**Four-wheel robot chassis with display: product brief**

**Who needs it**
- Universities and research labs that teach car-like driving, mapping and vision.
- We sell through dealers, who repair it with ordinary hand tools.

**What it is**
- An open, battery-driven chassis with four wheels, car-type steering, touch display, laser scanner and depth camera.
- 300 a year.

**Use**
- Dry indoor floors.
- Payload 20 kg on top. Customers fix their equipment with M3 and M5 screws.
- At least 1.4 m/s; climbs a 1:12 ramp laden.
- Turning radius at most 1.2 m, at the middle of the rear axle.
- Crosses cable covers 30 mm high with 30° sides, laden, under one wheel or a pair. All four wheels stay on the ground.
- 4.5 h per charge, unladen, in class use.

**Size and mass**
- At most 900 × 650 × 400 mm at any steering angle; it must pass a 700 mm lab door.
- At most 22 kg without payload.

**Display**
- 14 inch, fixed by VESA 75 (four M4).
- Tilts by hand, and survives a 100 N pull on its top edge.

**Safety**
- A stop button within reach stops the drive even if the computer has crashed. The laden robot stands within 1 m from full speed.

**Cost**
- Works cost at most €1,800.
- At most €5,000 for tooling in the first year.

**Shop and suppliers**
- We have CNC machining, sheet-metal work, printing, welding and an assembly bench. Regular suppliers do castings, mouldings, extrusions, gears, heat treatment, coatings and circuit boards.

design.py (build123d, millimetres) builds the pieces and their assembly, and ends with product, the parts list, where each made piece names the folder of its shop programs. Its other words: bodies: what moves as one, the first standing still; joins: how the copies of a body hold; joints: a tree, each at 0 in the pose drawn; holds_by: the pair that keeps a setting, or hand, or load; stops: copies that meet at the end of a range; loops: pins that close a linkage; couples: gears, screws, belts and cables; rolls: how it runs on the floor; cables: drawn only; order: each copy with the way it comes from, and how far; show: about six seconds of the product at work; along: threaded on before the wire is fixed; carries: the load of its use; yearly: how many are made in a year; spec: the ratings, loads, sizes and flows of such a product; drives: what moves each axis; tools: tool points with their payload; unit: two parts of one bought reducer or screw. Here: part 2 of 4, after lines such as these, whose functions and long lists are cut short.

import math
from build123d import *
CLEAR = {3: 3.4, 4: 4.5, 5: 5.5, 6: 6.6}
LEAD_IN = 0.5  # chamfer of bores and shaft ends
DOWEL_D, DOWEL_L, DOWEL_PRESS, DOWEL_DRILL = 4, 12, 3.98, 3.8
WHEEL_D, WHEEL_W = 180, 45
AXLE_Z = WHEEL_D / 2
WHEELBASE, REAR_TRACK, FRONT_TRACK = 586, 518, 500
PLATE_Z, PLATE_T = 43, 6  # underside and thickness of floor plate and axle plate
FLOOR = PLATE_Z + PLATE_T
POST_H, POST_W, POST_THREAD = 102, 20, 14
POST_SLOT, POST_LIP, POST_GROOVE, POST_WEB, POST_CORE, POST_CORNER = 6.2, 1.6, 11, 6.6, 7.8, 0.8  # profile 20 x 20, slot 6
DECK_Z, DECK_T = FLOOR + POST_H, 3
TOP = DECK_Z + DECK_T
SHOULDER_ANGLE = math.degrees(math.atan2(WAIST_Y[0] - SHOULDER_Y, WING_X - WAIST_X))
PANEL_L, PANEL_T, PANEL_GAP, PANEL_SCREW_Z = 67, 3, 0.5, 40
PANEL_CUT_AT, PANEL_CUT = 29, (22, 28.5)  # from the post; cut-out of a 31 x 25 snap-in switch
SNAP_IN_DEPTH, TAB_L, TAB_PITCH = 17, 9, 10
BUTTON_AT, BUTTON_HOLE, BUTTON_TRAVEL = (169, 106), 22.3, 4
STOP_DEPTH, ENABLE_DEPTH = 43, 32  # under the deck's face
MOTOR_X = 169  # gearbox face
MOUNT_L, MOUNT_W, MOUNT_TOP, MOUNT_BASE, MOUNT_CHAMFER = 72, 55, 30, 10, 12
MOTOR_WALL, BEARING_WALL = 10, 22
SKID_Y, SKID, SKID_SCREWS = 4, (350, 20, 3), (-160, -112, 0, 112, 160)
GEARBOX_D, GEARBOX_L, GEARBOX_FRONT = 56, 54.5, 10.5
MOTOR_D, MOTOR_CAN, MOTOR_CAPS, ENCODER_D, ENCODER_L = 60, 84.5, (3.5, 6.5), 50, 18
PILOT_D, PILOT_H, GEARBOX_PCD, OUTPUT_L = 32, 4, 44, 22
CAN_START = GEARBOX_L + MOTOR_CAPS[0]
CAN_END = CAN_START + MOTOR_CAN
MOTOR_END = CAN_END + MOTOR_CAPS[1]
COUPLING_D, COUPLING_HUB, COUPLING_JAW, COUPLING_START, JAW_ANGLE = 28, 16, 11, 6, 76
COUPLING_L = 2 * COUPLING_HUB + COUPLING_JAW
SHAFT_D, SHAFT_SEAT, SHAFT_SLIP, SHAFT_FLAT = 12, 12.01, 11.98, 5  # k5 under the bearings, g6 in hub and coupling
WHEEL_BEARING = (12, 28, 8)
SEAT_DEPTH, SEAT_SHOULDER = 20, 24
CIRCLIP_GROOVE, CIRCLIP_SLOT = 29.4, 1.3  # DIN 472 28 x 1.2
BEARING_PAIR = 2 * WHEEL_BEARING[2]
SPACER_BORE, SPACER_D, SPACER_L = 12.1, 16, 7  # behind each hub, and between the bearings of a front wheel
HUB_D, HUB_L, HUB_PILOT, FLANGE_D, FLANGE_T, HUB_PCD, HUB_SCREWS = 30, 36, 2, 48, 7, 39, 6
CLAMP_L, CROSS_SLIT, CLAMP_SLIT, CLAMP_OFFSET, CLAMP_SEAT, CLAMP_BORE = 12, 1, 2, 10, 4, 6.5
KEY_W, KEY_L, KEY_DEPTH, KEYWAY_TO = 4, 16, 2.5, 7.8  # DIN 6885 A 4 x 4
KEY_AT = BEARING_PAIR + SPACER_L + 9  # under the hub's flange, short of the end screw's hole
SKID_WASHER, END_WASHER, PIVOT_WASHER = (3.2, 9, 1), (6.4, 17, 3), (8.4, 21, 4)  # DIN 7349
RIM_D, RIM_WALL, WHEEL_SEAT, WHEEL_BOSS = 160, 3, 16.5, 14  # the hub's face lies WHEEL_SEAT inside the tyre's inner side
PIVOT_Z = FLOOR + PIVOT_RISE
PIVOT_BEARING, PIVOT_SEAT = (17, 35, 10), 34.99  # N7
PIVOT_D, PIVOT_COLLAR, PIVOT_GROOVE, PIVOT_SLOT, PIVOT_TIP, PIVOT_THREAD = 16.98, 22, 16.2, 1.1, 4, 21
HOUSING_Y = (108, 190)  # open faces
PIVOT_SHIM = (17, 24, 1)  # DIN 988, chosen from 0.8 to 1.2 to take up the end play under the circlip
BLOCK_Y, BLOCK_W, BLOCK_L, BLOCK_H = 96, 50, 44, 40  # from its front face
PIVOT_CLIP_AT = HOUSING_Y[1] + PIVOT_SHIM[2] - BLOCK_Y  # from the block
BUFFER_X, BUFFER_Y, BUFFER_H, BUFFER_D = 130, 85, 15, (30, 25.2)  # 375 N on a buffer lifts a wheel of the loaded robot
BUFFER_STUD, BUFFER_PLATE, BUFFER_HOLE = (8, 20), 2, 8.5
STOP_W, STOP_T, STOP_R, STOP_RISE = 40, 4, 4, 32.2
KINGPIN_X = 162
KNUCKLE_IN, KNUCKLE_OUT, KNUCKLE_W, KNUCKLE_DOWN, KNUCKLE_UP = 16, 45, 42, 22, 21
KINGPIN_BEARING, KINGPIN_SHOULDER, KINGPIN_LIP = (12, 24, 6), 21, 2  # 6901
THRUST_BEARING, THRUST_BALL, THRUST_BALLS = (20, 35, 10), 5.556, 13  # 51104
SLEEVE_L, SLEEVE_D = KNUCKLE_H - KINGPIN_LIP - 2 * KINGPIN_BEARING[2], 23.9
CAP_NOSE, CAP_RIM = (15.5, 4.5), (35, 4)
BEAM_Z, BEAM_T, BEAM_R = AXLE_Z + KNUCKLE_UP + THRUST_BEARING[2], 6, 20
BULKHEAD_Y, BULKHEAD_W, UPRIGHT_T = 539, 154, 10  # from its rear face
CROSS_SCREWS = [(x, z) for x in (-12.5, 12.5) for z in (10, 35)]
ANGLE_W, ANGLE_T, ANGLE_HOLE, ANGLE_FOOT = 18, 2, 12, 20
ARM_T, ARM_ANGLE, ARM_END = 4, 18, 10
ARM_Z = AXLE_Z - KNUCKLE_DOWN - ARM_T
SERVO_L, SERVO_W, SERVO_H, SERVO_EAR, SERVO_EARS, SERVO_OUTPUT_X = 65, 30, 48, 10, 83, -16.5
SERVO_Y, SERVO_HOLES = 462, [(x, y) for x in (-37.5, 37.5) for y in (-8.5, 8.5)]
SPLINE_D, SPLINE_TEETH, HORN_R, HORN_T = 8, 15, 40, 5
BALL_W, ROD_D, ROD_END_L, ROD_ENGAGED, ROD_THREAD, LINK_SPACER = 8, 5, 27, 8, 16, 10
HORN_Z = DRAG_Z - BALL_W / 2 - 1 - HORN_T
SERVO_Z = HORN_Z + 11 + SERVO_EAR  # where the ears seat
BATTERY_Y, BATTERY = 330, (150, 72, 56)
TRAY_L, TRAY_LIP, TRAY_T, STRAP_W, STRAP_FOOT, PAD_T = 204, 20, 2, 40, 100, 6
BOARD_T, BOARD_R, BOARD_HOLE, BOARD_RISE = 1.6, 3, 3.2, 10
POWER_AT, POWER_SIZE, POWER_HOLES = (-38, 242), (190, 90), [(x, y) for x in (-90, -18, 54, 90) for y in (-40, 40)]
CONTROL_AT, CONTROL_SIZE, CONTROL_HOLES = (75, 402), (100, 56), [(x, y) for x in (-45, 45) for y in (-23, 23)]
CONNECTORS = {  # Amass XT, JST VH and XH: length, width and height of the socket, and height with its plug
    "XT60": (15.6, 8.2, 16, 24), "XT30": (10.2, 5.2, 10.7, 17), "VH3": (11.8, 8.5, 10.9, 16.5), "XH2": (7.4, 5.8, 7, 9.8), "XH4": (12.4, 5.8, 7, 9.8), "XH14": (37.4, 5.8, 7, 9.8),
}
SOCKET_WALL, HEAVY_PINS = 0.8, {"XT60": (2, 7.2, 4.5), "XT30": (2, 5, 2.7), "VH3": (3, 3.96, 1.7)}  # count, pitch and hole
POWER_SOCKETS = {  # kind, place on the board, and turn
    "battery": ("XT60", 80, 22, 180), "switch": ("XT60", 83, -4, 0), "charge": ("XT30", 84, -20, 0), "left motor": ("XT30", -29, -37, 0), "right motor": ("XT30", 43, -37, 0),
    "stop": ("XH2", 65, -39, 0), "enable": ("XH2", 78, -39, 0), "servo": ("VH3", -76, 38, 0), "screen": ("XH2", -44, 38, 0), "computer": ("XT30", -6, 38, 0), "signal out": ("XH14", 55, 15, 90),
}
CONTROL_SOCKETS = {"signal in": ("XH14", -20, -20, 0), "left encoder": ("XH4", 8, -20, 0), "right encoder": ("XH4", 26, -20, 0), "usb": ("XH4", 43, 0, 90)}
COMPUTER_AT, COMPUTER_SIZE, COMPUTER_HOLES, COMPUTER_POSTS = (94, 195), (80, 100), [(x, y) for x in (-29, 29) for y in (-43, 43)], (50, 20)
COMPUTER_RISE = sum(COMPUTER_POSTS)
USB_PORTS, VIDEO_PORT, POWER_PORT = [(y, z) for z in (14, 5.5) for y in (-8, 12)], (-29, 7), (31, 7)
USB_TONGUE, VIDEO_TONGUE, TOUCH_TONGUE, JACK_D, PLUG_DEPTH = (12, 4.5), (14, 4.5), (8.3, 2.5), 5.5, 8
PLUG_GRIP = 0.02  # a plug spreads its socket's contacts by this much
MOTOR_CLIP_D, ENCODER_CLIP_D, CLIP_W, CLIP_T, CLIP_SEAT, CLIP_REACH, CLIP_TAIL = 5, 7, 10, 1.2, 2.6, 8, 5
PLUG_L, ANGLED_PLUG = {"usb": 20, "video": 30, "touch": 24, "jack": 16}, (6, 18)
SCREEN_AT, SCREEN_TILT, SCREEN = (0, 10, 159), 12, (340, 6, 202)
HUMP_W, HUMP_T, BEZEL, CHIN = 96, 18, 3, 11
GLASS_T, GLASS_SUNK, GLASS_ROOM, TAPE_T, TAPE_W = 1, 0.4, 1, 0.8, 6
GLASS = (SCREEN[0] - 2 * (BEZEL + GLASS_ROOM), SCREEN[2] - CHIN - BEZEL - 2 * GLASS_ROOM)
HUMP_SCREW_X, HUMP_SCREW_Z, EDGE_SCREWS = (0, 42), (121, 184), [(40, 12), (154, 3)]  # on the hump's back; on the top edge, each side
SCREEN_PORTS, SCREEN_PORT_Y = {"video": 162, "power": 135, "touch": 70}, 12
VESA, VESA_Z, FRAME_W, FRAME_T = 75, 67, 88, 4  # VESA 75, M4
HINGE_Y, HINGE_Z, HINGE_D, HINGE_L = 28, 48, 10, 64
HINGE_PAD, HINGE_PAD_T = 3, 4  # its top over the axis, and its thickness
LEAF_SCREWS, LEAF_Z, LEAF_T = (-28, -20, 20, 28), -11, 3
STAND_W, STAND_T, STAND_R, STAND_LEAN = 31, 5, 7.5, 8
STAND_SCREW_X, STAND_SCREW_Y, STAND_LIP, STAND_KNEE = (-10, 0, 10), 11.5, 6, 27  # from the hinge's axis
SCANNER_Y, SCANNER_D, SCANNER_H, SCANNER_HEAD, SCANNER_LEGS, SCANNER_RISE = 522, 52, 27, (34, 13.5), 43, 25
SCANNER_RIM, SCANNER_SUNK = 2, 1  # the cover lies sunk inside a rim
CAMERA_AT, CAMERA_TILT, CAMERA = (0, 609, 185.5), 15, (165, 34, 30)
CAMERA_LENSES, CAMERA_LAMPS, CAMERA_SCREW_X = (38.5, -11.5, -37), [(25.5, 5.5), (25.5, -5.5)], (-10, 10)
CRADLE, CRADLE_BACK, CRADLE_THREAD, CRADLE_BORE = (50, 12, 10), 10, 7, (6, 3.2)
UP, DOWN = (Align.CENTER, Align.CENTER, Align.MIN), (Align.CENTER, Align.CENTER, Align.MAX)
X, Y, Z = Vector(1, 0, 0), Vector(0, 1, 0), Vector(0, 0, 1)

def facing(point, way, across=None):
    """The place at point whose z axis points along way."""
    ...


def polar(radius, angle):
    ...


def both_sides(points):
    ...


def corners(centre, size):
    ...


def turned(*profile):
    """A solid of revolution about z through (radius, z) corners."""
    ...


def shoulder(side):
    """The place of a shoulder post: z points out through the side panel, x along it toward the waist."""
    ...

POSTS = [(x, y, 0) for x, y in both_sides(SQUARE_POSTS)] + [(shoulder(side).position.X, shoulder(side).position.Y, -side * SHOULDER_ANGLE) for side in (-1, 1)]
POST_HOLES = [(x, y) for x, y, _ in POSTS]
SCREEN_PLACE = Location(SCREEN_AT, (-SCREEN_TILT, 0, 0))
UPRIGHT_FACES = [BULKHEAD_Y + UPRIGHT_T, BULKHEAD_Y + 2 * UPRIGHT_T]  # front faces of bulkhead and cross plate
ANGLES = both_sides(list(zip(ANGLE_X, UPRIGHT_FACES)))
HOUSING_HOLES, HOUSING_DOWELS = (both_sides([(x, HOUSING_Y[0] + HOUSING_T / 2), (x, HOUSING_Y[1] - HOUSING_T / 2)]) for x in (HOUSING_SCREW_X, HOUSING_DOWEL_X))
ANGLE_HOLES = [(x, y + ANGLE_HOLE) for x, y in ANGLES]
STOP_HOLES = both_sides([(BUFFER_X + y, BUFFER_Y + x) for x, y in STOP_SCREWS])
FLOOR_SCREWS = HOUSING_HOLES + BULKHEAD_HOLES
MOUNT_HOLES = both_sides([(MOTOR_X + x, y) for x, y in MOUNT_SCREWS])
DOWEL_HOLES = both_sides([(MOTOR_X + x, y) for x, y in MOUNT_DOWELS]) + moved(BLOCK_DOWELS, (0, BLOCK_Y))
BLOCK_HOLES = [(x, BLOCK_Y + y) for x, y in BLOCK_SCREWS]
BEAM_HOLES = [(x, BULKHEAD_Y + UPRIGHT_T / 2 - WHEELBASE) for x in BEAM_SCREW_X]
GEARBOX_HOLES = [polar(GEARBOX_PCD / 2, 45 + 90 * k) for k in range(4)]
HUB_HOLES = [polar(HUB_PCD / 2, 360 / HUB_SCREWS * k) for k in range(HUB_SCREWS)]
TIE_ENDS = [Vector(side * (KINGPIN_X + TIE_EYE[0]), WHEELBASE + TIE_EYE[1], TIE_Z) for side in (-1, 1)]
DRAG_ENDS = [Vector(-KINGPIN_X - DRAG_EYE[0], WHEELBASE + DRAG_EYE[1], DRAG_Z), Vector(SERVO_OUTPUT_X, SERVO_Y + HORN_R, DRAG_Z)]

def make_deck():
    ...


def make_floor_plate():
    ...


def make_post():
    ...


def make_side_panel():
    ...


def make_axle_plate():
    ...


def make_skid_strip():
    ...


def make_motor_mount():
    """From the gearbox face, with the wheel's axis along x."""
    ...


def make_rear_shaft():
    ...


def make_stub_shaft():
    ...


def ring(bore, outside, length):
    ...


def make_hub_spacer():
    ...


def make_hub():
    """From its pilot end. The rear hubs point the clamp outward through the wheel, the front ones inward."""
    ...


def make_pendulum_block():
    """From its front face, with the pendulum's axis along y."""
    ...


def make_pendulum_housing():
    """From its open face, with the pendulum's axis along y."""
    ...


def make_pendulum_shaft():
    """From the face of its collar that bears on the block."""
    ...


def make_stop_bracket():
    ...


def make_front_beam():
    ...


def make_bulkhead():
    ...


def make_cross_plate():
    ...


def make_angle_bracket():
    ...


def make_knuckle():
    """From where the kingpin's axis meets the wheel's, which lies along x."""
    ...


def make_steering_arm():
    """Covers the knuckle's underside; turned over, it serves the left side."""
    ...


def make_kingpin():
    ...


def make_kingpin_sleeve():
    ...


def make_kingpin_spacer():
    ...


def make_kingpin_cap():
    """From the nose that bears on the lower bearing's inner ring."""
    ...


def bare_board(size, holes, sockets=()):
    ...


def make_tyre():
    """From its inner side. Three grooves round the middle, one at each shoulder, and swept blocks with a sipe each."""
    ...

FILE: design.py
def make_rim():
    r, web = RIM_D / 2, WHEEL_SEAT + 8
    with BuildPart() as rim:
        with Locations((0, 0, 1)):
            add(ring(RIM_D - 2 * RIM_WALL, RIM_D, WHEEL_W - 2))
        with Locations((0, 0, web)):
            Cylinder(r - 1, RIM_WALL, align=UP)
        with BuildSketch(Plane.XY.offset(WHEEL_SEAT)):
            with PolarLocations(0, HUB_SCREWS, 30):  # forked ribs
                Polygon((26, -1.5), (48, -1.5), (76, -17), (77, -14.5), (51, 0), (77, 14.5), (76, 17), (48, 1.5), (26, 1.5), align=None)
        extrude(amount=WHEEL_BOSS + 6)
        with Locations((0, 0, WHEEL_SEAT)):
            Cylinder(FLANGE_D / 2 + 4, WHEEL_BOSS, align=UP)
        Hole(HUB_D / 2 + 0.1)
        with Locations(*HUB_HOLES):
            Hole(CLEAR[4] / 2)
    return rim.part


# ---------------------------------------------------------------- bought: gearmotor, from its face with the shaft along z


def make_gearbox():
    with BuildPart() as box:
        Cylinder(GEARBOX_D / 2, GEARBOX_L, align=DOWN)
        with Locations((0, 0, -GEARBOX_FRONT - 0.3)):
            add(ring(GEARBOX_D - 1, GEARBOX_D + 1, 0.6), mode=Mode.SUBTRACT)  # seam of front cover and ring gear
        Cylinder(PILOT_D / 2 - 0.02, PILOT_H, align=UP)
        with Locations((0, 0, -18)):
            Cylinder(23, GEARBOX_L, align=DOWN, mode=Mode.SUBTRACT)  # ring gear, without teeth
        Hole(SHAFT_D / 2 + 0.03)
        with Locations(*GEARBOX_HOLES):
            Cylinder(5 / 2, 10, align=DOWN, mode=Mode.SUBTRACT)  # M5
    return box.part


def planet_stage(top, sun):
    """A carrier disc under z = top with its three planets, plain at their pitch circles."""
    with BuildPart() as stage:
        with Locations((0, 0, top)):
            Cylinder(21, 6, align=DOWN)
        with Locations((0, 0, top - 6)):
            with PolarLocations((22.8 + sun) / 2, 3):
                Cylinder((22.8 - sun) / 2 - 0.1, 11, align=DOWN)
    return stage.part


def make_output_shaft():
    with BuildPart() as shaft:
        with Locations((0, 0, OUTPUT_L)):
            Cylinder(SHAFT_SLIP / 2, OUTPUT_L + 19, align=DOWN)
        chamfer(shaft.edges().group_by(Axis.Z)[-1], LEAD_IN)
        add(planet_stage(-18.2, 7))
        with Locations((0, SHAFT_FLAT, COUPLING_START)):
            Box(SHAFT_D, SHAFT_D, OUTPUT_L, align=(Align.CENTER, Align.MIN, Align.MIN), mode=Mode.SUBTRACT)
    return shaft.part


def make_first_stage():
    with BuildPart() as stage:
        with Locations((0, 0, -24.4)):
            Cylinder(7, 12, align=DOWN)  # sun of the second stage
        add(planet_stage(-36, 7))
    return stage.part


def make_rotor():
    with BuildPart() as rotor:
        with Locations((0, 0, -42.2)):
            Cylinder(7, 11.5, align=DOWN)  # pinion
            Cylinder(4, MOTOR_END + 9 - 42.2, align=DOWN)
        with BuildSketch(Plane.XY.offset(-CAN_START - 10)):
            Circle(20.5)
            with PolarLocations(20, 12):
                Rectangle(8, 2.5, mode=Mode.SUBTRACT)  # winding slots
        extrude(amount=-52)
        with Locations((0, 0, -CAN_START - 3)):
            Cylinder(15, 66, align=DOWN)  # windings
            Cylinder(9, 80, align=DOWN)  # commutator
        with Locations((0, 0, -MOTOR_END - 6)):
            Cylinder(7, 3, align=DOWN)  # encoder magnet
    return rotor.part


def make_motor_front_cap():
    with BuildPart() as cap:
        with Locations((0, 0, -CAN_START)):
            add(ring(8.06, MOTOR_D, MOTOR_CAPS[0]))
        chamfer(cap.edges().group_by(Axis.Z)[-1].sort_by(SortBy.RADIUS)[-1], 1)
    return cap.part


def make_motor_can():
    with BuildPart() as can:
        with Locations((0, 0, -CAN_END)):
            add(ring(MOTOR_D - 5, MOTOR_D, MOTOR_CAN))
        with BuildSketch(Plane.XY.offset(-CAN_START - 7)):
            Circle(MOTOR_D / 2 - 1)
            Circle(21, mode=Mode.SUBTRACT)
            Rectangle(MOTOR_D, 16, mode=Mode.SUBTRACT)
        extrude(amount=-58)  # two magnets
    return can.part


def make_motor_rear_cap():
    with BuildPart() as cap:
        with Locations((0, 0, -MOTOR_END)):
            add(ring(8.06, MOTOR_D, MOTOR_CAPS[1]))
        chamfer(cap.edges().group_by(Axis.Z)[0].sort_by(SortBy.RADIUS)[-1], 1)
        with Locations((17, 0, -CAN_END), (-17, 0, -CAN_END)):
            Box(15.8, 7, 11, align=UP)  # brushes in their holders
    return cap.part


def make_encoder_cover():
    with BuildPart() as cover:
        with Locations((0, 0, -MOTOR_END)):
            Cylinder(ENCODER_D / 2, ENCODER_L, align=DOWN)
            fillet(cover.edges().group_by(Axis.Z)[0], 1)
            Cylinder(ENCODER_D / 2 - 2, ENCODER_L - 2, align=DOWN, mode=Mode.SUBTRACT)
    return cover.part


def make_encoder_board():
    with BuildPart() as board:
        with Locations((0, 0, -MOTOR_END - 12)):
            Cylinder(ENCODER_D / 2 - 2, BOARD_T, align=DOWN)
            Box(5, 5, 1.5, align=UP)  # the sensor, facing the magnet
    return board.part


def make_encoder_plug():
    with BuildPart() as plug:
        with Locations(facing((0, 0, -MOTOR_END - 7), Y)):
            Box(14, 7, ENCODER_D / 2 + 4, align=UP)
        Cylinder(ENCODER_D / 2, 2 * MOTOR_END, align=DOWN, mode=Mode.SUBTRACT)
    return plug.part


def jaw_sector(radius, angle, middle):
    return [(0, 0), *[polar(radius, middle + k * angle / 4) for k in range(-2, 3)]]


def make_coupling_hub():
    """From its outer end; the set screw lies along x."""
    r = COUPLING_D / 2
    with BuildPart() as hub:
        Cylinder(r, COUPLING_HUB, align=UP)
        chamfer(hub.edges().group_by(Axis.Z)[0], LEAD_IN)
        with BuildSketch(Plane.XY.offset(COUPLING_HUB)):
            for middle in (0, 180):
                Polygon(*jaw_sector(2 * r, JAW_ANGLE, middle), align=None)
            Circle(r, mode=Mode.INTERSECT)
            Circle(7, mode=Mode.SUBTRACT)
        extrude(amount=COUPLING_JAW - 0.5)
        Hole(SHAFT_D / 2)
        with Locations(facing((0, 0, COUPLING_HUB / 2), X)):
            Cylinder(4 / 2, r, align=UP, mode=Mode.SUBTRACT)  # M4
        Box(0.8, r, COUPLING_HUB, align=(Align.CENTER, Align.MAX, Align.MIN), mode=Mode.SUBTRACT)  # slit
        with Locations(facing((-3.5, -9.5, COUPLING_HUB / 2), -X)):
            Cylinder(3.2, r, align=UP, mode=Mode.SUBTRACT)
            Cylinder(2.75, 3, align=UP)  # clamp screw
            Cylinder(1.5, 6, align=DOWN)
    return hub.part


def make_coupling_spider():
    with BuildPart() as spider:
        with BuildSketch():
            Circle(COUPLING_D / 2 - 0.2)
            for middle in (0, 90, 180, 270):
                Polygon(*jaw_sector(COUPLING_D, JAW_ANGLE, middle), align=None, mode=Mode.SUBTRACT)
            Circle(7)
            Circle(4, mode=Mode.SUBTRACT)
        extrude(amount=COUPLING_JAW)
    return spider.part


# ---------------------------------------------------------------- bought: servo and rod ends


def make_servo_case():
    """Output down, from the seat of its ears."""
    with BuildPart() as case:
        with Locations((0, 0, -SERVO_EAR)):
            Box(SERVO_L, SERVO_W, SERVO_H, align=UP)
        fillet(case.edges().filter_by(Axis.Z), 1.5)
        with BuildSketch():
            RectangleRounded(SERVO_EARS, SERVO_W, 2.5)
        extrude(amount=4)
        with Locations(*SERVO_HOLES):
            Hole(CLEAR[4] / 2)
        with Locations((SERVO_OUTPUT_X, 0, -SERVO_EAR)):
            Cylinder(9, 2, align=DOWN)
            Cylinder(SPLINE_D / 2 + 0.05, 16, mode=Mode.SUBTRACT)
    return case.part


def servo_spline(grown):
    return [polar(SPLINE_D / 2 - 0.6 * (k % 2) + grown, 180 / SPLINE_TEETH * k) for k in range(2 * SPLINE_TEETH)]


def make_servo_output():
    """From its tip."""
    with BuildPart() as output:
        with BuildSketch():
            Polygon(*servo_spline(0), align=None)
        extrude(amount=6)
        with Locations((0, 0, 6)):
            Cylinder(SPLINE_D / 2, 11, align=UP)
        Cylinder(3 / 2, 8, align=UP, mode=Mode.SUBTRACT)  # M3
    return output.part


def make_servo_horn():
    with BuildPart() as horn:
        with BuildSketch():
            Circle(8)
            Polygon((8, 0), (6, HORN_R), (-6, HORN_R), (-8, 0), align=None)
            with Locations((0, HORN_R)):
                Circle(6)
        extrude(amount=HORN_T)
        Cylinder(8, HORN_T + 2, align=UP)
        with BuildSketch(Plane.XY.offset(2)):
            Polygon(*servo_spline(0.02), align=None)
        extrude(amount=HORN_T, mode=Mode.SUBTRACT)
        Hole(CLEAR[3] / 2)
        with Locations((0, HORN_R)):
            Hole(5 / 2)  # M5
    return horn.part


def make_rod_end():
    """Female rod end M5: the bolt lies along y, the shank along -z."""
    with BuildPart() as body:
        Cylinder(8, 6, rotation=(90, 0, 0))
        fillet(body.edges().filter_by(GeomType.CIRCLE), 0.9)
        with Locations((0, 0, -ROD_END_L)):
            Cylinder(4.5, ROD_END_L - 6.8, align=UP)
        with BuildSketch(Plane.XY.offset(-ROD_END_L)):
            RegularPolygon(4.5, 6, major_radius=False)
        extrude(amount=4)
        with Locations((0, 0, -ROD_END_L)):
            Cylinder(ROD_D / 2, 11, align=UP, mode=Mode.SUBTRACT)
        Sphere(5.58, mode=Mode.SUBTRACT)
    return body.part


def make_rod_end_ball():
    with BuildPart() as ball:
        Sphere(5.55)
        Box(12, BALL_W, 12, mode=Mode.INTERSECT)
        Cylinder(ROD_D / 2, BALL_W, rotation=(90, 0, 0), mode=Mode.SUBTRACT)
    return ball.part


# ---------------------------------------------------------------- bought: screen, sensors and electrics


def make_screw_head(diameter, height):
    """The cross-recessed head of a screw that is part of a bought unit, without its shank."""
    with BuildPart() as head:
        Cone(diameter / 2, diameter / 2 - 0.8 * height, height, align=UP)
        with Locations((0, 0, height)), PolarLocations(0, 2, angular_range=180):
            Box(0.5 * diameter, 0.12 * diameter, 0.7 * height, align=DOWN, mode=Mode.SUBTRACT)
    return head.part


def make_screen_case():
    """From the lower edge of its face."""
    width, thick, height = SCREEN
    with BuildPart() as case:
        Box(*SCREEN, align=(Align.CENTER, Align.MIN, Align.MIN))
        fillet(case.edges().filter_by(Axis.Y), 1.5)
        Box(HUMP_W, HUMP_T, height, align=(Align.CENTER, Align.MIN, Align.MIN))
        with Locations((0, 0, CHIN)):
            Box(width - 2 * BEZEL, GLASS_SUNK + GLASS_T + TAPE_T, height - CHIN - BEZEL, align=(Align.CENTER, Align.MIN, Align.MIN), mode=Mode.SUBTRACT)
        with Locations(*[facing((x, HUMP_T, z), Y) for x, z in corners((0, VESA_Z), (VESA, VESA))]):
            Cylinder(4 / 2, 8, align=DOWN, mode=Mode.SUBTRACT)  # M4
        with Locations(*[facing((x, HUMP_T, HUMP_SCREW_Z[0]), Y) for x in HUMP_SCREW_X]):
            add(make_screw_head(6, 1.2))  # the lower screws of its driver board
        with Locations(*[(x, y, height) for x, y in both_sides(EDGE_SCREWS)]):
            add(make_screw_head(4, 0.5))  # screws of its back cover
        for port, tongue in (("video", VIDEO_TONGUE), ("touch", TOUCH_TONGUE)):
            with Locations(facing((HUMP_W / 2, SCREEN_PORT_Y, SCREEN_PORTS[port]), X, Z)):
                Box(*tongue, PLUG_DEPTH, align=DOWN, mode=Mode.SUBTRACT)
        with Locations(facing((HUMP_W / 2, SCREEN_PORT_Y, SCREEN_PORTS["power"]), X)):
            Hole(JACK_D / 2, PLUG_DEPTH)
    return case.part


def make_screen_glass():
    with BuildPart() as glass:
        with Locations((0, GLASS_SUNK, CHIN + GLASS_ROOM)):
            Box(GLASS[0], GLASS_T, GLASS[1], align=(Align.CENTER, Align.MIN, Align.MIN))
    return glass.part


def make_screen_tape():
    with BuildPart() as tape:
        with BuildSketch(Plane((0, GLASS_SUNK + GLASS_T, CHIN + GLASS_ROOM + GLASS[1] / 2), x_dir=X, z_dir=Y)):
            Rectangle(*GLASS)
            Rectangle(GLASS[0] - 2 * TAPE_W, GLASS[1] - 2 * TAPE_W, mode=Mode.SUBTRACT)
        extrude(amount=TAPE_T)
    return tape.part


def make_hinge_knuckle():
    with BuildPart() as knuckle:
        Cylinder(HINGE_D / 2, STAND_W, rotation=(0, 90, 0))
        with Locations((0, 0, HINGE_PAD)):
            Box(STAND_W, STAND_SCREW_Y + 4, HINGE_PAD_T, align=(Align.CENTER, Align.MIN, Align.MAX))
        Cylinder(2.52, STAND_W, rotation=(0, 90, 0), mode=Mode.SUBTRACT)
        with Locations(*[(x, STAND_SCREW_Y) for x in STAND_SCREW_X]):
            Hole(3 / 2)  # M3
    return knuckle.part


def make_hinge_leaves():
    seat, length = HUMP_T + FRAME_T - HINGE_Y, (HINGE_L - STAND_W) / 2 - 0.1
    with BuildPart() as leaves:
        Cylinder(2.5, HINGE_L, rotation=(0, 90, 0))
        with Locations(*both_sides([((HINGE_L - length) / 2, 0)])):
            Cylinder(HINGE_D / 2, length, rotation=(0, 90, 0))
            with Locations((0, seat, 0)):
                Box(length, -seat, 8, align=(Align.CENTER, Align.MIN, Align.CENTER))
                Box(length, LEAF_T, 4 - LEAF_Z, align=(Align.CENTER, Align.MIN, Align.MAX))
        with Locations(*[facing((x, 0, LEAF_Z), Y) for x in LEAF_SCREWS]):
            Hole(CLEAR[3] / 2)
    return leaves.part


def flat_plug(tongue, grip, length):
    """From the socket's mouth; the lead leaves along z."""
    with BuildPart() as plug:
        with BuildSketch():
            RectangleRounded(*grip, 2)
        extrude(amount=length)
        chamfer(plug.edges().group_by(Axis.Z)[-1], 1)
        Box(tongue[0], tongue[1] + PLUG_GRIP, PLUG_DEPTH, align=DOWN)
    return plug.part


def make_usb_plug():
    return flat_plug(USB_TONGUE, (15, 8), PLUG_L["usb"])


def make_video_plug():
    return flat_plug(VIDEO_TONGUE, (19, 10), PLUG_L["video"])


def make_touch_plug():
    return flat_plug(TOUCH_TONGUE, (10, 6), PLUG_L["touch"])


def barrel():
    return [(0, -PLUG_DEPTH), ((JACK_D + PLUG_GRIP) / 2, -PLUG_DEPTH), ((JACK_D + PLUG_GRIP) / 2, 0)]


def make_jack_plug():
    return turned(*barrel(), (5, 0), (5, 12), (3, PLUG_L["jack"]), (0, PLUG_L["jack"]))


def make_angled_plug():
    """Its lead leaves along -x."""
    with BuildPart() as plug:
        add(turned(*barrel(), (5, 0), (5, ANGLED_PLUG[0] + 4), (4, ANGLED_PLUG[0] + 5), (0, ANGLED_PLUG[0] + 5)))
        with Locations(facing((0, 0, ANGLED_PLUG[0]), -X)):
            Cone(4, 2.5, ANGLED_PLUG[1], align=UP)
    return plug.part


def keyed_block(length, width, height):
    """Two bevelled corners let a plug in one way round only."""
    with BuildPart() as block:
        Box(length, width, height, align=UP)
        chamfer(block.edges().filter_by(Axis.Z).group_by(Axis.X)[0], width / 4)
    return block.part


def make_socket(length, width, height, _mated):
    """From the board's face, without its contacts."""
    with BuildPart() as shell:
        add(keyed_block(length, width, height))
        with Locations((0, 0, height / 2)):
            add(keyed_block(length - 2 * SOCKET_WALL, width - 2 * SOCKET_WALL, height), mode=Mode.SUBTRACT)
    return shell.part


def make_plug(length, width, height, mated):
    with BuildPart() as plug:
        with Locations((0, 0, height / 2)):
            add(keyed_block(length - 2 * SOCKET_WALL, width - 2 * SOCKET_WALL + PLUG_GRIP, height / 2))
        with Locations((0, 0, height)):
            add(keyed_block(length, width, mated - height))
    return plug.part


def make_ferrite():
    with BuildPart() as clip:
        Box(18, 18, 30)
        fillet(clip.edges(), 3)
        Hole(2.4)
    return clip.part


def make_scanner_base():
    with BuildPart() as base:
        Cylinder(SCANNER_D / 2, SCANNER_H, align=UP)
        fillet(base.edges().group_by(Axis.Z)[-1], 1)
        chamfer(base.edges().group_by(Axis.Z)[0], 1.5)
        with Locations((0, 0, SCANNER_H)):
            Hole(SCANNER_D / 2 - SCANNER_RIM, SCANNER_SUNK)
            CounterBoreHole(4.03, SCANNER_HEAD[0] / 2 + 1, 2, 14)
        with PolarLocations(SCANNER_LEGS / 2, 4):
            Cylinder(3 / 2, 8, align=UP, mode=Mode.SUBTRACT)  # M3
    return base.part


def make_scanner_head():
    with BuildPart() as head:
        with Locations((0, 0, -1.5)):
            Cylinder(SCANNER_HEAD[0] / 2, SCANNER_HEAD[1] + 1.5, align=UP)
        fillet(head.edges().group_by(Axis.Z)[-1], 1.5)
        Cylinder(4, 14, align=DOWN)
        with Locations(*[facing((x, SCANNER_HEAD[0] / 2, 6), Y) for x in (-4.5, 4.5)]):
            Hole(3, 3)  # laser and receiver
    return head.part


def make_camera_case():
    """From the middle of its face, looking along y."""
    width, depth, height = CAMERA
    with BuildPart() as case:
        with BuildSketch(Plane.XZ):
            SlotOverall(width, height)
        extrude(amount=depth)
        fillet(case.edges().group_by(Axis.Y)[0], 8)
        fillet(case.edges().group_by(Axis.Y)[-1], 1)
        with BuildSketch(Plane.XZ):
            SlotOverall(width - 4, height - 4)
        extrude(amount=3, mode=Mode.SUBTRACT)
        with Locations(*[(x, -CRADLE_BACK, -height / 2) for x in CAMERA_SCREW_X]):
            Cylinder(3 / 2, 7, align=UP, mode=Mode.SUBTRACT)  # M3
    return case.part


def make_camera_face():
    with BuildPart() as face:
        with BuildSketch(Plane.XZ.offset(1)):
            SlotOverall(CAMERA[0] - 4, CAMERA[2] - 4)
        extrude(amount=2)
        with Locations(*[facing((x, -1, 0), Y) for x in CAMERA_LENSES]):
            add(turned((0, 0), (0, -0.4), (2.5, -0.6), (3, -1.5), (5.5, -1.5), (7.5, 0)), mode=Mode.SUBTRACT)
        with Locations(*[facing((x, -1, z), Y) for x, z in CAMERA_LAMPS]):
            Hole(1.5, 1)
    return face.part


def button_body(collar, rise, guide, depth):
    """A 22 mm panel button from the panel's face: collar, guide and threaded barrel."""
    with BuildPart() as body:
        Cylinder(collar / 2, rise, align=UP)
        fillet(body.edges().group_by(Axis.Z)[-1], 1)
        Cylinder(10, guide, align=UP)
        Cylinder(11, depth, align=DOWN)
        with Locations((0, 0, guide)):
            Hole(6.05, 8 + BUTTON_TRAVEL)
    return body.part


def make_stop_body():
    return button_body(30, 6, 16, 13)


def make_stop_head():
    with BuildPart() as head:
        add(turned((0, 12), (6, 12), (6, 16 + BUTTON_TRAVEL), (10.2, 16 + BUTTON_TRAVEL), (10.2, 6 + BUTTON_TRAVEL), (15, 6 + BUTTON_TRAVEL), (15, 25), (20, 26), (20, 30), (17, 32), (0, 33)))
        fillet(head.edges().filter_by(GeomType.CIRCLE).filter_by(lambda e: e.radius > 16), 1.5)
    return head.part


def make_stop_contacts():
    with BuildPart() as contacts:
        with Locations((0, 0, -13)):
            Box(29, 29, 6, align=DOWN)
            fillet(contacts.edges().filter_by(Axis.Z), 2)
            with GridLocations(0, 10, 1, 2):
                Box(38, 9.7, STOP_DEPTH - 13, align=DOWN)
    return contacts.part


def make_enable_body():
    return button_body(26, 5, 11, ENABLE_DEPTH)


def make_enable_head():
    with BuildPart() as head:
        add(turned((0, 7), (6, 7), (6, 11 + BUTTON_TRAVEL), (19, 11 + BUTTON_TRAVEL), (19, 19), (13, 22), (0, 23)))
        fillet(head.edges().filter_by(GeomType.CIRCLE).filter_by(lambda e: e.radius > 12), 1.5)
    return head.part


def make_button_nut():
    with BuildPart() as nut:
        Cylinder(14.5, 6, align=DOWN)
        with PolarLocations(14.5, 12):
            Hole(1.45)
        Hole(11)
    return nut.part


def snap_in_case():
    """The case of a 31 x 25 snap-in unit, from the panel's face, its length along y."""
    end = PANEL_CUT[1] / 2 - 0.2
    with BuildPart() as case:
        Box(25, 31, 2.2, align=UP)
        fillet(case.edges().filter_by(Axis.Z), 1)
        Box(PANEL_CUT[0] - 0.3, PANEL_CUT[1] - 0.3, SNAP_IN_DEPTH, align=DOWN)
        with BuildSketch(Plane.YZ):
            Polygon((end, -PANEL_T), (end, -11), (end + 0.7, -PANEL_T - 0.1), align=None)
            mirror(about=Plane.YZ)
        extrude(amount=5, both=True)
        with Locations((0, 0, -SNAP_IN_DEPTH)):
            with GridLocations(0, TAB_PITCH, 1, 2):
                Box(6.3, 0.8, TAB_L, align=DOWN)  # push-on tabs
    return case.part


def make_switch_case():
    with BuildPart() as case:
        add(snap_in_case())
        with Locations((0, 0, -5.6)):
            Box(20.3, 26.2, 10, align=UP, mode=Mode.SUBTRACT)
        with Locations(facing((0, 0, 1.1), X)):
            Cylinder(0.65, 21.2, mode=Mode.SUBTRACT)
    return case.part


def make_switch_rocker():
    """From its pivot."""
    with BuildPart() as rocker:
        with BuildSketch(Plane.YZ):
            Circle(12.9)
            Polygon((0, 1.4), (-13, 3.2), (-13, -2), (13, -2), (13, 3.2), align=None, mode=Mode.INTERSECT)
        extrude(amount=10, both=True)
        Cylinder(0.6, 21.1, rotation=(0, 90, 0))
    return rocker.part


def make_charge_socket():
    with BuildPart() as socket:
        add(snap_in_case())
        with Locations((0, 0, 2.2)):
            Hole(JACK_D / 2 + 0.4, 10)
        with Locations((0, 0, -8)):
            Cylinder(1.2, 9, align=UP)
    return socket.part


def make_battery():
    with BuildPart() as pack:
        Box(*BATTERY, align=UP)
        fillet(pack.edges(), 4)
    return pack.part


def make_battery_pad():
    with BuildPart() as pad:
        Box(BATTERY[0] - 20, STRAP_W, PAD_T, align=DOWN)
    return pad.part


def make_computer_board():
    return bare_board(COMPUTER_SIZE, COMPUTER_HOLES)


def make_computer_ports():
    edge = -COMPUTER_SIZE[0] / 2
    with BuildPart() as ports:
        with Locations((edge, 1, BOARD_T)):
            Box(17, 76, 2, align=(Align.MIN, Align.CENTER, Align.MIN))
        for y, width, height in ((USB_PORTS[0][0], 15, 16), (USB_PORTS[1][0], 15, 16), (VIDEO_PORT[0], 17, 10), (POWER_PORT[0], 10, 11)):
            with Locations((edge, y, BOARD_T)):
                Box(17, width, height, align=(Align.MIN, Align.CENTER, Align.MIN))
        for places, tongue in ((USB_PORTS, USB_TONGUE), ([VIDEO_PORT], VIDEO_TONGUE)):
            with Locations(*[facing((edge, y, z), -X) for y, z in places]):
                Box(*tongue, PLUG_DEPTH, align=DOWN, mode=Mode.SUBTRACT)
        with Locations(facing((edge, *POWER_PORT), -X)):
            Hole(JACK_D / 2, PLUG_DEPTH)
    return ports.part


def make_computer_sink():
    with BuildPart() as sink:
        with Locations((12, 0, BOARD_T)):
            Box(45, 70, 8, align=UP)  # the processor module under it
            with GridLocations(0, 5, 1, 12):
                Box(40, 1.5, 24, align=UP)
    return sink.part


# ---------------------------------------------------------------- bought: standard parts


def shank(size, length):
    tip = 0.12 * size
    return [(0, -length), (size / 2 - tip, -length), (size / 2, tip - length), (size / 2, 0)]


def hex_socket(flats, depth):
    with BuildPart() as key:
        with BuildSketch():
            RegularPolygon(flats / 2, 6, major_radius=False)
        extrude(amount=-depth)
    return key.part


def make_cap_screw(size, length):
    """ISO 4762."""
    head, flats = {3: (5.5, 2.5), 4: (7, 3), 5: (8.5, 4), 8: (13, 6)}[size]
    with BuildPart() as screw:
        add(turned(*shank(size, length), (head / 2, 0), (head / 2, 0.9 * size), (0.45 * head, size), (0, size)))
        with Locations((0, 0, size)):
            add(hex_socket(flats, 0.55 * size), mode=Mode.SUBTRACT)
    return screw.part


def domed_screw(size, length, head, rim, height):
    with BuildPart() as screw:
        with BuildSketch(Plane.XZ):
            with BuildLine():
                Polyline((0.25 * head, height), (0, height), *shank(size, length), (head / 2, 0), (head / 2, rim))
                RadiusArc((head / 2, rim), (0.25 * head, height), -0.55 * head)
            make_face()
        revolve(axis=Axis.Z)
    return screw.part


def make_button_screw(size, length):
    """ISO 7380."""
    head, flats, height = {4: (7.6, 2.5, 2.2), 5: (9.5, 3, 2.75), 6: (10.5, 4, 3.3)}[size]
    with BuildPart() as screw:
        add(domed_screw(size, length, head, 0.15 * height, height))
        with Locations((0, 0, height)):
            add(hex_socket(flats, 0.6 * height), mode=Mode.SUBTRACT)
    return screw.part


def make_pan_screw(size, length):
    """ISO 7045."""
    head, height = {3: (5.6, 2.4), 4: (8, 3.1)}[size]
    with BuildPart() as screw:
        add(domed_screw(size, length, head, 0.45 * height, height))
        with Locations((0, 0, height)):
            with PolarLocations(0, 2, angular_range=180):
                Box(0.55 * head, 0.12 * head, 0.6 * height, align=DOWN, mode=Mode.SUBTRACT)
    return screw.part


def make_set_screw(size, length):
    """ISO 4026."""
    with BuildPart() as screw:
        add(turned(*shank(size, length), (0, 0)))
        add(hex_socket(size / 2, 3), mode=Mode.SUBTRACT)
    return screw.part

def make_nut(size, height, collar=0):
    """A hexagon nut; collar is the height of a lock nut's nylon ring."""
    flats = {3: 5.5, 4: 7, 5: 8, 8: 13, 10: 16}[size]
    with BuildPart() as nut:
        with BuildSketch():
            RegularPolygon(flats / 2, 6, major_radius=False)
        extrude(amount=height)
        add(turned((0, 0), (flats / 2, 0), (0.58 * flats, 0.06 * flats), (0.58 * flats, height - 0.06 * flats), (flats / 2, height), (0, height)), mode=Mode.INTERSECT)
        if collar:
            Cylinder(0.46 * flats, height + collar, align=UP)
        Hole(size / 2)
    return nut.part


def make_dowel():
    with BuildPart() as dowel:
        Cylinder(DOWEL_D / 2, DOWEL_L, align=UP)
        chamfer(dowel.edges().filter_by(GeomType.CIRCLE), 0.4)
    return dowel.part


def make_key():
    with BuildPart() as key:
        with BuildSketch():
            SlotOverall(KEY_L, KEY_W)
        extrude(amount=KEY_W)
        chamfer(key.edges().group_by(Axis.Z)[0] + key.edges().group_by(Axis.Z)[-1], 0.2)
    return key.part


def make_inner_ring(bore, outside, width):
    r, land = bore / 2, 0.34 * bore + 0.16 * outside
    return turned((r + 0.3, 0), (land, 0), (land, width), (r + 0.3, width), (r, width - 0.3), (r, 0.3))


def make_outer_ring(bore, outside, width):
    """With its balls and seals."""
    inside, land, r = 0.34 * bore + 0.16 * outside + 0.3, 0.1 * bore + 0.4 * outside, outside / 2
    return turned((inside, 0.3), (land, 0.3), (land, 0), (r - 0.3, 0), (r, 0.3), (r, width - 0.3), (r - 0.3, width), (land, width), (land, width - 0.3), (inside, width - 0.3))


def thrust_washer(bore, outside):
    with BuildPart() as washer:
        add(ring(bore, outside, (THRUST_BEARING[2] - 0.55 * THRUST_BALL) / 2))
        fillet(washer.edges().filter_by(GeomType.CIRCLE).group_by(Axis.Z)[0], 0.3)
        with Locations((0, 0, THRUST_BEARING[2] / 2 + 0.02 * THRUST_BALL - 0.02)):
            Torus(sum(THRUST_BEARING[:2]) / 4, 0.52 * THRUST_BALL, mode=Mode.SUBTRACT)
    return washer.part


def make_thrust_balls():
    track = sum(THRUST_BEARING[:2]) / 4
    with BuildPart() as balls:
        Cylinder(track + 0.58 * THRUST_BALL, 0.35 * THRUST_BALL)
        Hole(track - 0.58 * THRUST_BALL)
        with PolarLocations(track, THRUST_BALLS):
            Sphere(THRUST_BALL / 2)
    return balls.part


def make_bore_circlip():
    """DIN 472 28 x 1.2, sprung into its groove."""
    r = CIRCLIP_GROOVE / 2
    with BuildPart() as clip:
        with BuildSketch():
            Circle(r)
            with Locations((0, -0.6)):
                Circle(r - 2.3, mode=Mode.SUBTRACT)
            with Locations(*both_sides([(4.7, -11.3)])):
                Circle(2.3)
                Circle(1, mode=Mode.SUBTRACT)
            Rectangle(5.4, r + 1, align=(Align.CENTER, Align.MAX), mode=Mode.SUBTRACT)
        extrude(amount=1.2)
    return clip.part


def make_shaft_circlip():
    """DIN 471 17 x 1, sprung into its groove."""
    r = PIVOT_GROOVE / 2
    with BuildPart() as clip:
        with BuildSketch():
            with Locations((0, 0.45)):
                Circle(r + 1.85)
            with Locations(*both_sides([(3.35, -9.5)])):
                Circle(1.8)
                Circle(0.85, mode=Mode.SUBTRACT)
            Circle(r, mode=Mode.SUBTRACT)
            Rectangle(3.3, 2 * r, align=(Align.CENTER, Align.MAX), mode=Mode.SUBTRACT)
        extrude(amount=1)
    return clip.part


def make_hammer_nut():
    with BuildPart() as nut:
        Box(10, 5.8, 3.1, align=DOWN)
        chamfer(nut.edges().filter_by(Axis.Y).group_by(Axis.Z)[0], 1)
        Box(5.8, 5.8, 1.3, align=UP)
        Hole(4 / 2)
    return nut.part


def make_standoff(length):
    """M3, with a 6 mm stud below."""
    with BuildPart() as standoff:
        with BuildSketch():
            RegularPolygon(2.75, 6, major_radius=False, rotation=30)
        extrude(amount=length)
        Cylinder(3 / 2, 6, align=DOWN)
        with Locations((0, 0, length)):
            Hole(3 / 2, 6)
    return standoff.part


def make_buffer():
    with BuildPart() as buffer:
        Cone(BUFFER_D[1] / 2, BUFFER_D[0] / 2, BUFFER_H, align=DOWN)
        fillet(buffer.edges().group_by(Axis.Z)[0], 1.8)
        Cylinder(BUFFER_D[0] / 2 - 1, BUFFER_PLATE, align=DOWN, mode=Mode.SUBTRACT)
    return buffer.part


def make_buffer_stud():
    plate, r, length = BUFFER_D[0] / 2 - 1, BUFFER_STUD[0] / 2, BUFFER_STUD[1]
    return turned((0, -BUFFER_PLATE), (plate, -BUFFER_PLATE), (plate, 0), (r, 0), (r, length - 0.8), (r - 0.8, length), (0, length))


def make_clip(diameter):
    """A P-clip, closed; the leads run along y."""
    r, bend, screw = (diameter + CLIP_T) / 2, 1 + CLIP_T / 2, diameter / 2 + CLIP_REACH
    centre, upper, end = r + CLIP_T / 2, CLIP_SEAT - CLIP_T / 2, screw + CLIP_TAIL
    fall = math.degrees(math.asin((centre - upper - bend) / (r + bend)))
    knee = polar(r + bend, fall)[0]
    with BuildPart() as clip:
        with BuildLine(Plane.XZ) as middle:
            Line((end, CLIP_T / 2), (0, CLIP_T / 2))
            CenterArc((0, centre), r, -90, -270 - fall)
            CenterArc((knee, upper + bend), bend, 180 - fall, 90 + fall)
            Line((knee, upper), (end, upper))
        with BuildSketch(Plane((end, 0, CLIP_T / 2), x_dir=Y, z_dir=-X)):
            Rectangle(CLIP_W, CLIP_T)
        sweep(path=middle.line)
        with Locations((screw, 0)):
            Hole(2.2)
        fillet(clip.edges().filter_by(Axis.Z).group_by(Axis.X)[-1], 4)
    return clip.part


def make_grommet(hole, clear):
    """A snap bushing: four fingers with a barb each."""
    r, bore = hole / 2 - 0.05, clear / 2
    with BuildPart() as grommet:
        add(turned((bore + LEAD_IN, 1.5), (bore, 1), (bore, -DECK_T - 4), (r - 0.3, -DECK_T - 4), (r + 0.45, -DECK_T - 0.1), (r, -DECK_T - 0.1), (r, 0), (r + 1.5, 0), (r + 1.5, 1), (r + 1, 1.5)))
        with PolarLocations(0, 2, angular_range=180):
            Box(2 * hole, 2, DECK_T + 4, align=DOWN, mode=Mode.SUBTRACT)
    return grommet.part


# ---------------------------------------------------------------- places; left before right, rear before front

TURNS = (180, 0)
MOUNTS = [Location((side * MOTOR_X, 0, AXLE_Z), (0, 0, turn)) for side, turn in zip((-1, 1), TURNS)]
KNUCKLES = [Location((side * KINGPIN_X, WHEELBASE, AXLE_Z), (0, 0, turn)) for side, turn in zip((-1, 1), TURNS)]
MOTORS = [mount * facing((0, 0, 0), X) for mount in MOUNTS]
SHAFTS = [mount * facing((MOUNT_L - SEAT_DEPTH, 0, 0), X) for mount in MOUNTS] + [knuckle * facing((KNUCKLE_OUT - SEAT_DEPTH, 0, 0), X) for knuckle in KNUCKLES]
HUB_START = BEARING_PAIR + SPACER_L
HUBS = [shaft * Pos(0, 0, HUB_START) for shaft in SHAFTS[:2]] + [shaft * facing((0, 0, HUB_START + HUB_L), -Z) for shaft in SHAFTS[2:]]
WHEELS = [facing((side * (track - WHEEL_W) / 2, y, AXLE_Z), side * X, side * Y) for y, track in ((0, REAR_TRACK), (WHEELBASE, FRONT_TRACK)) for side in (-1, 1)]
COUPLING_HUBS = [motor * place for motor in MOTORS for place in (Location((0, 0, COUPLING_START), (0, 0, 90)), facing((0, 0, COUPLING_START + COUPLING_L), -Z))]
HOUSINGS = [Location((0, y, PIVOT_Z), (0, 0, turn)) for y, turn in zip(HOUSING_Y, (0, 180))]
BUFFERS = [Pos(side * BUFFER_X, BUFFER_Y, FLOOR + STOP_RISE) for side in (-1, 1)]
PANELS = [shoulder(side) * Pos(0, 0, POST_W / 2) for side in (-1, 1)]
CHARGE_PLACE, SWITCH_PLACE = (panel * Pos(PANEL_CUT_AT, 0, PANEL_T) for panel in PANELS)
STOP_PLACE, ENABLE_PLACE = (Location((side * BUTTON_AT[0], BUTTON_AT[1], TOP), (0, 0, -side * SHOULDER_ANGLE)) for side in (-1, 1))
LINK_ENDS = [facing(end, end - other, Z.cross(end - other)) for ends in (TIE_ENDS, DRAG_ENDS) for end, other in (ends, ends[::-1])]
LEFT_HANDED, RIGHT_HANDED = LINK_ENDS[1], [LINK_ENDS[0], *LINK_ENDS[2:]]
SERVO_PLACE, HORN_PLACE = Pos(0, SERVO_Y, SERVO_Z), Pos(SERVO_OUTPUT_X, SERVO_Y, HORN_Z)
BOARD_Z = FLOOR + BOARD_RISE
COMPUTER_PLACE = Pos(*COMPUTER_AT, FLOOR + COMPUTER_RISE)
COMPUTER_USB = [COMPUTER_PLACE * facing((-COMPUTER_SIZE[0] / 2, y, z), -X) for y, z in USB_PORTS]
COMPUTER_VIDEO, COMPUTER_JACK = (COMPUTER_PLACE * facing((-COMPUTER_SIZE[0] / 2, y, z), -X) for y, z in (VIDEO_PORT, POWER_PORT))
SCREEN_SOCKETS = {port: SCREEN_PLACE * facing((HUMP_W / 2, SCREEN_PORT_Y, z), X, Z) for port, z in SCREEN_PORTS.items()}
FRAME_PLACE = SCREEN_PLACE * facing((0, HUMP_T, VESA_Z), Y, -X)
HINGE_PLACE = SCREEN_PLACE * Pos(0, HINGE_Y, HINGE_Z)
SCANNER_Z = TOP + SCANNER_RISE
FERRITE_AT = Vector(8, 104, TOP + 9)
SOCKETS = {
    name: (board, kind, Location((at[0] + x, at[1] + y, BOARD_Z + BOARD_T), (0, 0, turn)))
    for board, at, sockets in (("Power board-1", POWER_AT, POWER_SOCKETS), ("Control board-1", CONTROL_AT, CONTROL_SOCKETS))
    for name, (kind, x, y, turn) in sockets.items()
}


def sockets_of(kind):
    return {name: place for name, (_, its_kind, place) in SOCKETS.items() if its_kind == kind}


def above(points, z):
    return [Pos(x, y, z) for x, y in points]


def below(points, z):
    return [facing((x, y, z), -Z) for x, y in points]


if __name__ == "__main__":
    cap = {size: make_cap_screw(*size) for size in ((3, 8), (3, 10), (3, 12), (4, 8), (4, 10), (4, 16), (4, 20), (5, 12), (5, 16), (5, 20), (8, 20))}
    button = {size: make_button_screw(*size) for size in ((4, 8), (4, 10), (5, 10), (5, 16), (5, 20), (5, 30), (6, 16))}
    pan = {size: make_pan_screw(*size) for size in ((3, 6), (3, 8), (3, 10), (4, 8), (4, 10))}
    lock_nut = {3: make_nut(3, 2.4, 1.6), 4: make_nut(4, 3.2, 1.8), 5: make_nut(5, 4.7, 1.5), 8: make_nut(8, 6.8, 2.4), 10: make_nut(10, 8.4, 3)}
    washer = {3: ring(*SKID_WASHER), 4: ring(4.3, 9, 0.8), 5: ring(5.3, 10, 1), 6: ring(*END_WASHER), 8: ring(*PIVOT_WASHER), 10: ring(10.5, 30, 2.5)}
    inner = {size: make_inner_ring(*size) for size in (WHEEL_BEARING, KINGPIN_BEARING, PIVOT_BEARING)}
    outer = {size: make_outer_ring(*size) for size in inner}
    post, panel, mount, hub, spacer, knuckle = make_post(), make_side_panel(), make_motor_mount(), make_hub(), make_hub_spacer(), make_knuckle()
    rear_shaft, stub_shaft, housing, stop_bracket, angle = make_rear_shaft(), make_stub_shaft(), make_pendulum_housing(), make_stop_bracket(), make_angle_bracket()
    arm, kingpin, sleeve, kingpin_spacer, kingpin_cap = make_steering_arm(), make_kingpin(), make_kingpin_sleeve(), make_kingpin_spacer(), make_kingpin_cap()
    tyre, rim, coupling_hub, spider = make_tyre(), make_rim(), make_coupling_hub(), make_coupling_spider()
    gearbox, output, stage, rotor, can = make_gearbox(), make_output_shaft(), make_first_stage(), make_rotor(), make_motor_can()
    front_cap, rear_cap, encoder_cover, encoder_board, encoder_plug = make_motor_front_cap(), make_motor_rear_cap(), make_encoder_cover(), make_encoder_board(), make_encoder_plug()
    rod_end, ball, jam_nut, set_screw, dowel, key = make_rod_end(), make_rod_end_ball(), make_nut(5, 2.5), make_set_screw(4, 8), make_dowel(), make_key()
    thrust_seat, thrust_balls, thrust_top = thrust_washer(THRUST_BEARING[0] + 1, THRUST_BEARING[1]), make_thrust_balls(), thrust_washer(THRUST_BEARING[0], THRUST_BEARING[1] - 0.2)
    bore_circlip, hammer_nut, buffer, buffer_stud, button_nut = make_bore_circlip(), make_hammer_nut(), make_buffer(), make_buffer_stud(), make_button_nut()
    standoff = {length: make_standoff(length) for length in (BOARD_RISE, SCANNER_RISE, *COMPUTER_POSTS)}
    clip = {diameter: make_clip(diameter) for diameter in (MOTOR_CLIP_D, ENCODER_CLIP_D)}
    usb_plug, video_plug, board_screw, cover_screw = make_usb_plug(), make_video_plug(), make_screw_head(6, 1.2), make_screw_head(3.6, 0.8)
    socket, plug = {kind: make_socket(*size) for kind, size in CONNECTORS.items()}, {kind: make_plug(*size) for kind, size in CONNECTORS.items()}
    wheel_bearings = [shaft * Pos(0, 0, z) for shaft, spread in zip(SHAFTS, (0, 0, SPACER_L, SPACER_L)) for z in (-spread, WHEEL_BEARING[2])]
    kingpin_bearings = [k * Pos(0, 0, z - KNUCKLE_DOWN) for k in KNUCKLES for z in (KINGPIN_BEARING[2] + SLEEVE_L, 0)]
    pivot_bearings = [h * facing((0, 0, 0), Y) for h in HOUSINGS]

    assembly = Compound(children=[
        Pos(0, 0, PLATE_Z) * make_floor_plate(),  # Floor plate-1
        Pos(0, 0, DECK_Z) * make_deck(),  # Deck-1
        *[Location((x, y, FLOOR), (0, 0, turn)) * post for x, y, turn in POSTS],  # Post
        *[place * washer[5] for place in below(POST_HOLES, PLATE_Z)],  # Post washer
        *[place * cap[5, 16] for place in below(POST_HOLES, PLATE_Z - 1)],  # Post screw
        *[place * button[5, 16] for place in below(FLOOR_SCREWS, PLATE_Z)],  # Floor screw
        *[place * washer[5] for place in above(POST_HOLES, TOP)],  # Deck washer
        *[place * cap[5, 12] for place in above(POST_HOLES, TOP + 1)],  # Deck screw
        *[place * panel for place in PANELS],  # Side panel
        *[place * Pos(0, z, -POST_LIP) * hammer_nut for place in PANELS for z in (-PANEL_SCREW_Z, PANEL_SCREW_Z)],  # Hammer nut
        *[place * Pos(0, z, PANEL_T) * cap[4, 8] for place in PANELS for z in (-PANEL_SCREW_Z, PANEL_SCREW_Z)],  # Panel screw

        *[place * dowel for place in above(HOUSING_DOWELS, PLATE_Z)],  # Housing dowel
        *[place * housing for place in HOUSINGS],  # Pendulum housing
        *[place * outer[PIVOT_BEARING] for place in pivot_bearings],  # Pendulum bearing outer
        *[place * inner[PIVOT_BEARING] for place in pivot_bearings],  # Pendulum bearing inner
        Pos(0, BLOCK_Y, PIVOT_Z) * make_pendulum_block(),  # Pendulum block-1
        facing((0, BLOCK_Y, PIVOT_Z), Y) * make_pendulum_shaft(),  # Pendulum shaft-1
        facing((0, BLOCK_Y - BLOCK_L, PIVOT_Z), -Y) * washer[8],  # Pendulum washer-1
        facing((0, BLOCK_Y - BLOCK_L - PIVOT_WASHER[2], PIVOT_Z), -Y) * cap[8, 20],  # Pendulum screw-1
        facing((0, HOUSING_Y[1], PIVOT_Z), Y) * ring(*PIVOT_SHIM),  # Pendulum shim-1
        facing((0, BLOCK_Y + PIVOT_CLIP_AT + 0.05, PIVOT_Z), Y) * make_shaft_circlip(),  # Pendulum circlip-1
        *[place * button[5, 16] for place in below(BLOCK_HOLES, PLATE_Z)],  # Block screw
        *[place * Location((0, 0, -STOP_RISE), (0, 0, 90)) * stop_bracket for place in BUFFERS],  # Stop bracket
        *[place * button[5, 10] for place in above(STOP_HOLES, FLOOR + STOP_T)],  # Stop bracket screw
        *[place * buffer for place in BUFFERS],  # Buffer
        *[place * buffer_stud for place in BUFFERS],  # Buffer stud
        *[place * Pos(0, 0, STOP_T) * lock_nut[8] for place in BUFFERS],  # Buffer nut

        Pos(0, 0, PLATE_Z) * make_axle_plate(),  # Axle plate-1
        Pos(0, SKID_Y, PLATE_Z - SKID[2]) * make_skid_strip(),  # Skid strip-1
        *[Pos(x, SKID_Y, FLOOR) * washer[3] for x in SKID_SCREWS],  # Skid washer
        *[Pos(x, SKID_Y, FLOOR + SKID_WASHER[2]) * cap[3, 10] for x in SKID_SCREWS],  # Skid screw
        *[place * dowel for place in above(DOWEL_HOLES, PLATE_Z)],  # Dowel
        *[place * mount for place in MOUNTS],  # Motor mount
        *[place * cap[5, 20] for place in above(MOUNT_HOLES, FLOOR + MOUNT_BASE)],  # Mount screw
        *[place * gearbox for place in MOTORS],  # Gearbox
        *[place * output for place in MOTORS],  # Gearbox output
        *[place * stage for place in MOTORS],  # Gearbox first stage
        *[place * rotor for place in MOTORS],  # Motor rotor
        *[place * front_cap for place in MOTORS],  # Motor front cap
        *[place * can for place in MOTORS],  # Motor can
        *[place * rear_cap for place in MOTORS],  # Motor rear cap
        *[place * encoder_cover for place in MOTORS],  # Encoder cover
        *[place * encoder_board for place in MOTORS],  # Encoder board
        *[place * encoder_plug for place in MOTORS],  # Encoder plug
        *[place * Pos(x, y, MOTOR_WALL) * button[5, 16] for place in MOTORS for x, y in GEARBOX_HOLES],  # Gearbox screw
        *[place * coupling_hub for place in COUPLING_HUBS],  # Coupling hub
        *[place * Pos(0, 0, COUPLING_START + COUPLING_HUB) * spider for place in MOTORS],  # Coupling spider
        *[place * facing((SHAFT_FLAT + 8, 0, COUPLING_HUB / 2), X) * set_screw for place in COUPLING_HUBS],  # Set screw
        *[place * rear_shaft for place in SHAFTS[:2]],  # Rear shaft
        *[place * facing((SHAFT_D / 2 - KEY_DEPTH, 0, KEY_AT), X, Z) * key for place in SHAFTS[:2]],  # Key

        *[place * stub_shaft for place in SHAFTS[2:]],  # Stub shaft
        *[place * outer[WHEEL_BEARING] for place in wheel_bearings],  # Wheel bearing outer
        *[place * inner[WHEEL_BEARING] for place in wheel_bearings],  # Wheel bearing inner
        *[place * Pos(0, 0, BEARING_PAIR + 0.05) * bore_circlip for place in SHAFTS],  # Wheel circlip
        *[place * Pos(0, 0, BEARING_PAIR) * spacer for place in SHAFTS],  # Hub spacer
        *[place * Pos(0, 0, WHEEL_BEARING[2] - SPACER_L) * spacer for place in SHAFTS[2:]],  # Bearing spacer
        *[place * hub for place in HUBS],  # Hub
        *[place * facing((-CLAMP_OFFSET, CLAMP_SEAT, HUB_L - CLAMP_L / 2), Y) * cap[3, 12] for place in HUBS],  # Clamp screw
        *[place * Pos(0, 0, HUB_START + HUB_L) * washer[6] for place in SHAFTS],  # End washer
        *[place * Pos(0, 0, HUB_START + HUB_L + END_WASHER[2]) * button[6, 16] for place in SHAFTS],  # End screw
        *[place * tyre for place in WHEELS],  # Tyre
        *[place * rim for place in WHEELS],  # Rim
        *[place * Pos(x, y, WHEEL_SEAT + WHEEL_BOSS) * cap[4, 20] for place in WHEELS for x, y in HUB_HOLES],  # Wheel screw

        Pos(0, BULKHEAD_Y + UPRIGHT_T / 2, FLOOR) * make_bulkhead(),  # Bulkhead-1
        Pos(0, UPRIGHT_FACES[0] + UPRIGHT_T / 2, FLOOR) * make_cross_plate(),  # Cross plate-1
        *[facing((x, UPRIGHT_FACES[1], FLOOR + z), Y) * cap[4, 20] for x, z in CROSS_SCREWS],  # Cross plate screw
        *[Location((x, y, FLOOR), (0, 0, 90)) * angle for x, y in ANGLES],  # Angle bracket
        *[facing((x, y + ANGLE_T, FLOOR + ANGLE_HOLE), Y) * pan[4, 8] for x, y in ANGLES],  # Angle face screw
        *[place * pan[4, 8] for place in above(ANGLE_HOLES, FLOOR + ANGLE_T)],  # Angle foot screw
        Pos(0, WHEELBASE, BEAM_Z) * make_front_beam(),  # Front beam-1
        *[Pos(x, WHEELBASE + y, BEAM_Z + BEAM_T) * cap[5, 16] for x, y in BEAM_HOLES],  # Beam screw
        *[place * Pos(0, 0, BEAM_Z - AXLE_Z) * kingpin for place in KNUCKLES],  # Kingpin
        *[place * Pos(0, 0, BEAM_Z + BEAM_T - AXLE_Z) * washer[10] for place in KNUCKLES],  # Kingpin washer
        *[place * Pos(0, 0, BEAM_Z + BEAM_T + 2.5 - AXLE_Z) * lock_nut[10] for place in KNUCKLES],  # Kingpin nut
        *[place * Pos(0, 0, KNUCKLE_UP) * thrust_seat for place in KNUCKLES],  # Thrust housing washer
        *[place * Pos(0, 0, KNUCKLE_UP + THRUST_BEARING[2] / 2) * thrust_balls for place in KNUCKLES],  # Thrust balls
        *[place * facing((0, 0, BEAM_Z - AXLE_Z), -Z) * thrust_top for place in KNUCKLES],  # Thrust shaft washer
        *[place * knuckle for place in KNUCKLES],  # Knuckle
        *[place * outer[KINGPIN_BEARING] for place in kingpin_bearings],  # Kingpin bearing outer
        *[place * inner[KINGPIN_BEARING] for place in kingpin_bearings],  # Kingpin bearing inner
        *[place * Pos(0, 0, KINGPIN_BEARING[2] - KNUCKLE_DOWN) * sleeve for place in KNUCKLES],  # Kingpin sleeve
        *[place * Pos(0, 0, KINGPIN_BEARING[2] - KNUCKLE_DOWN) * kingpin_spacer for place in KNUCKLES],  # Kingpin spacer
        *[place * Pos(0, 0, -KNUCKLE_DOWN) * kingpin_cap for place in KNUCKLES],  # Kingpin cap
        *[place * facing((0, 0, -KNUCKLE_DOWN - CAP_NOSE[1] - CAP_RIM[1]), -Z) * button[6, 16] for place in KNUCKLES],  # Kingpin screw
        Location((-KINGPIN_X, WHEELBASE, ARM_Z + ARM_T), (0, 180, 0)) * arm,  # Steering arm-1
        Pos(KINGPIN_X, WHEELBASE, ARM_Z) * arm,  # Steering arm-2
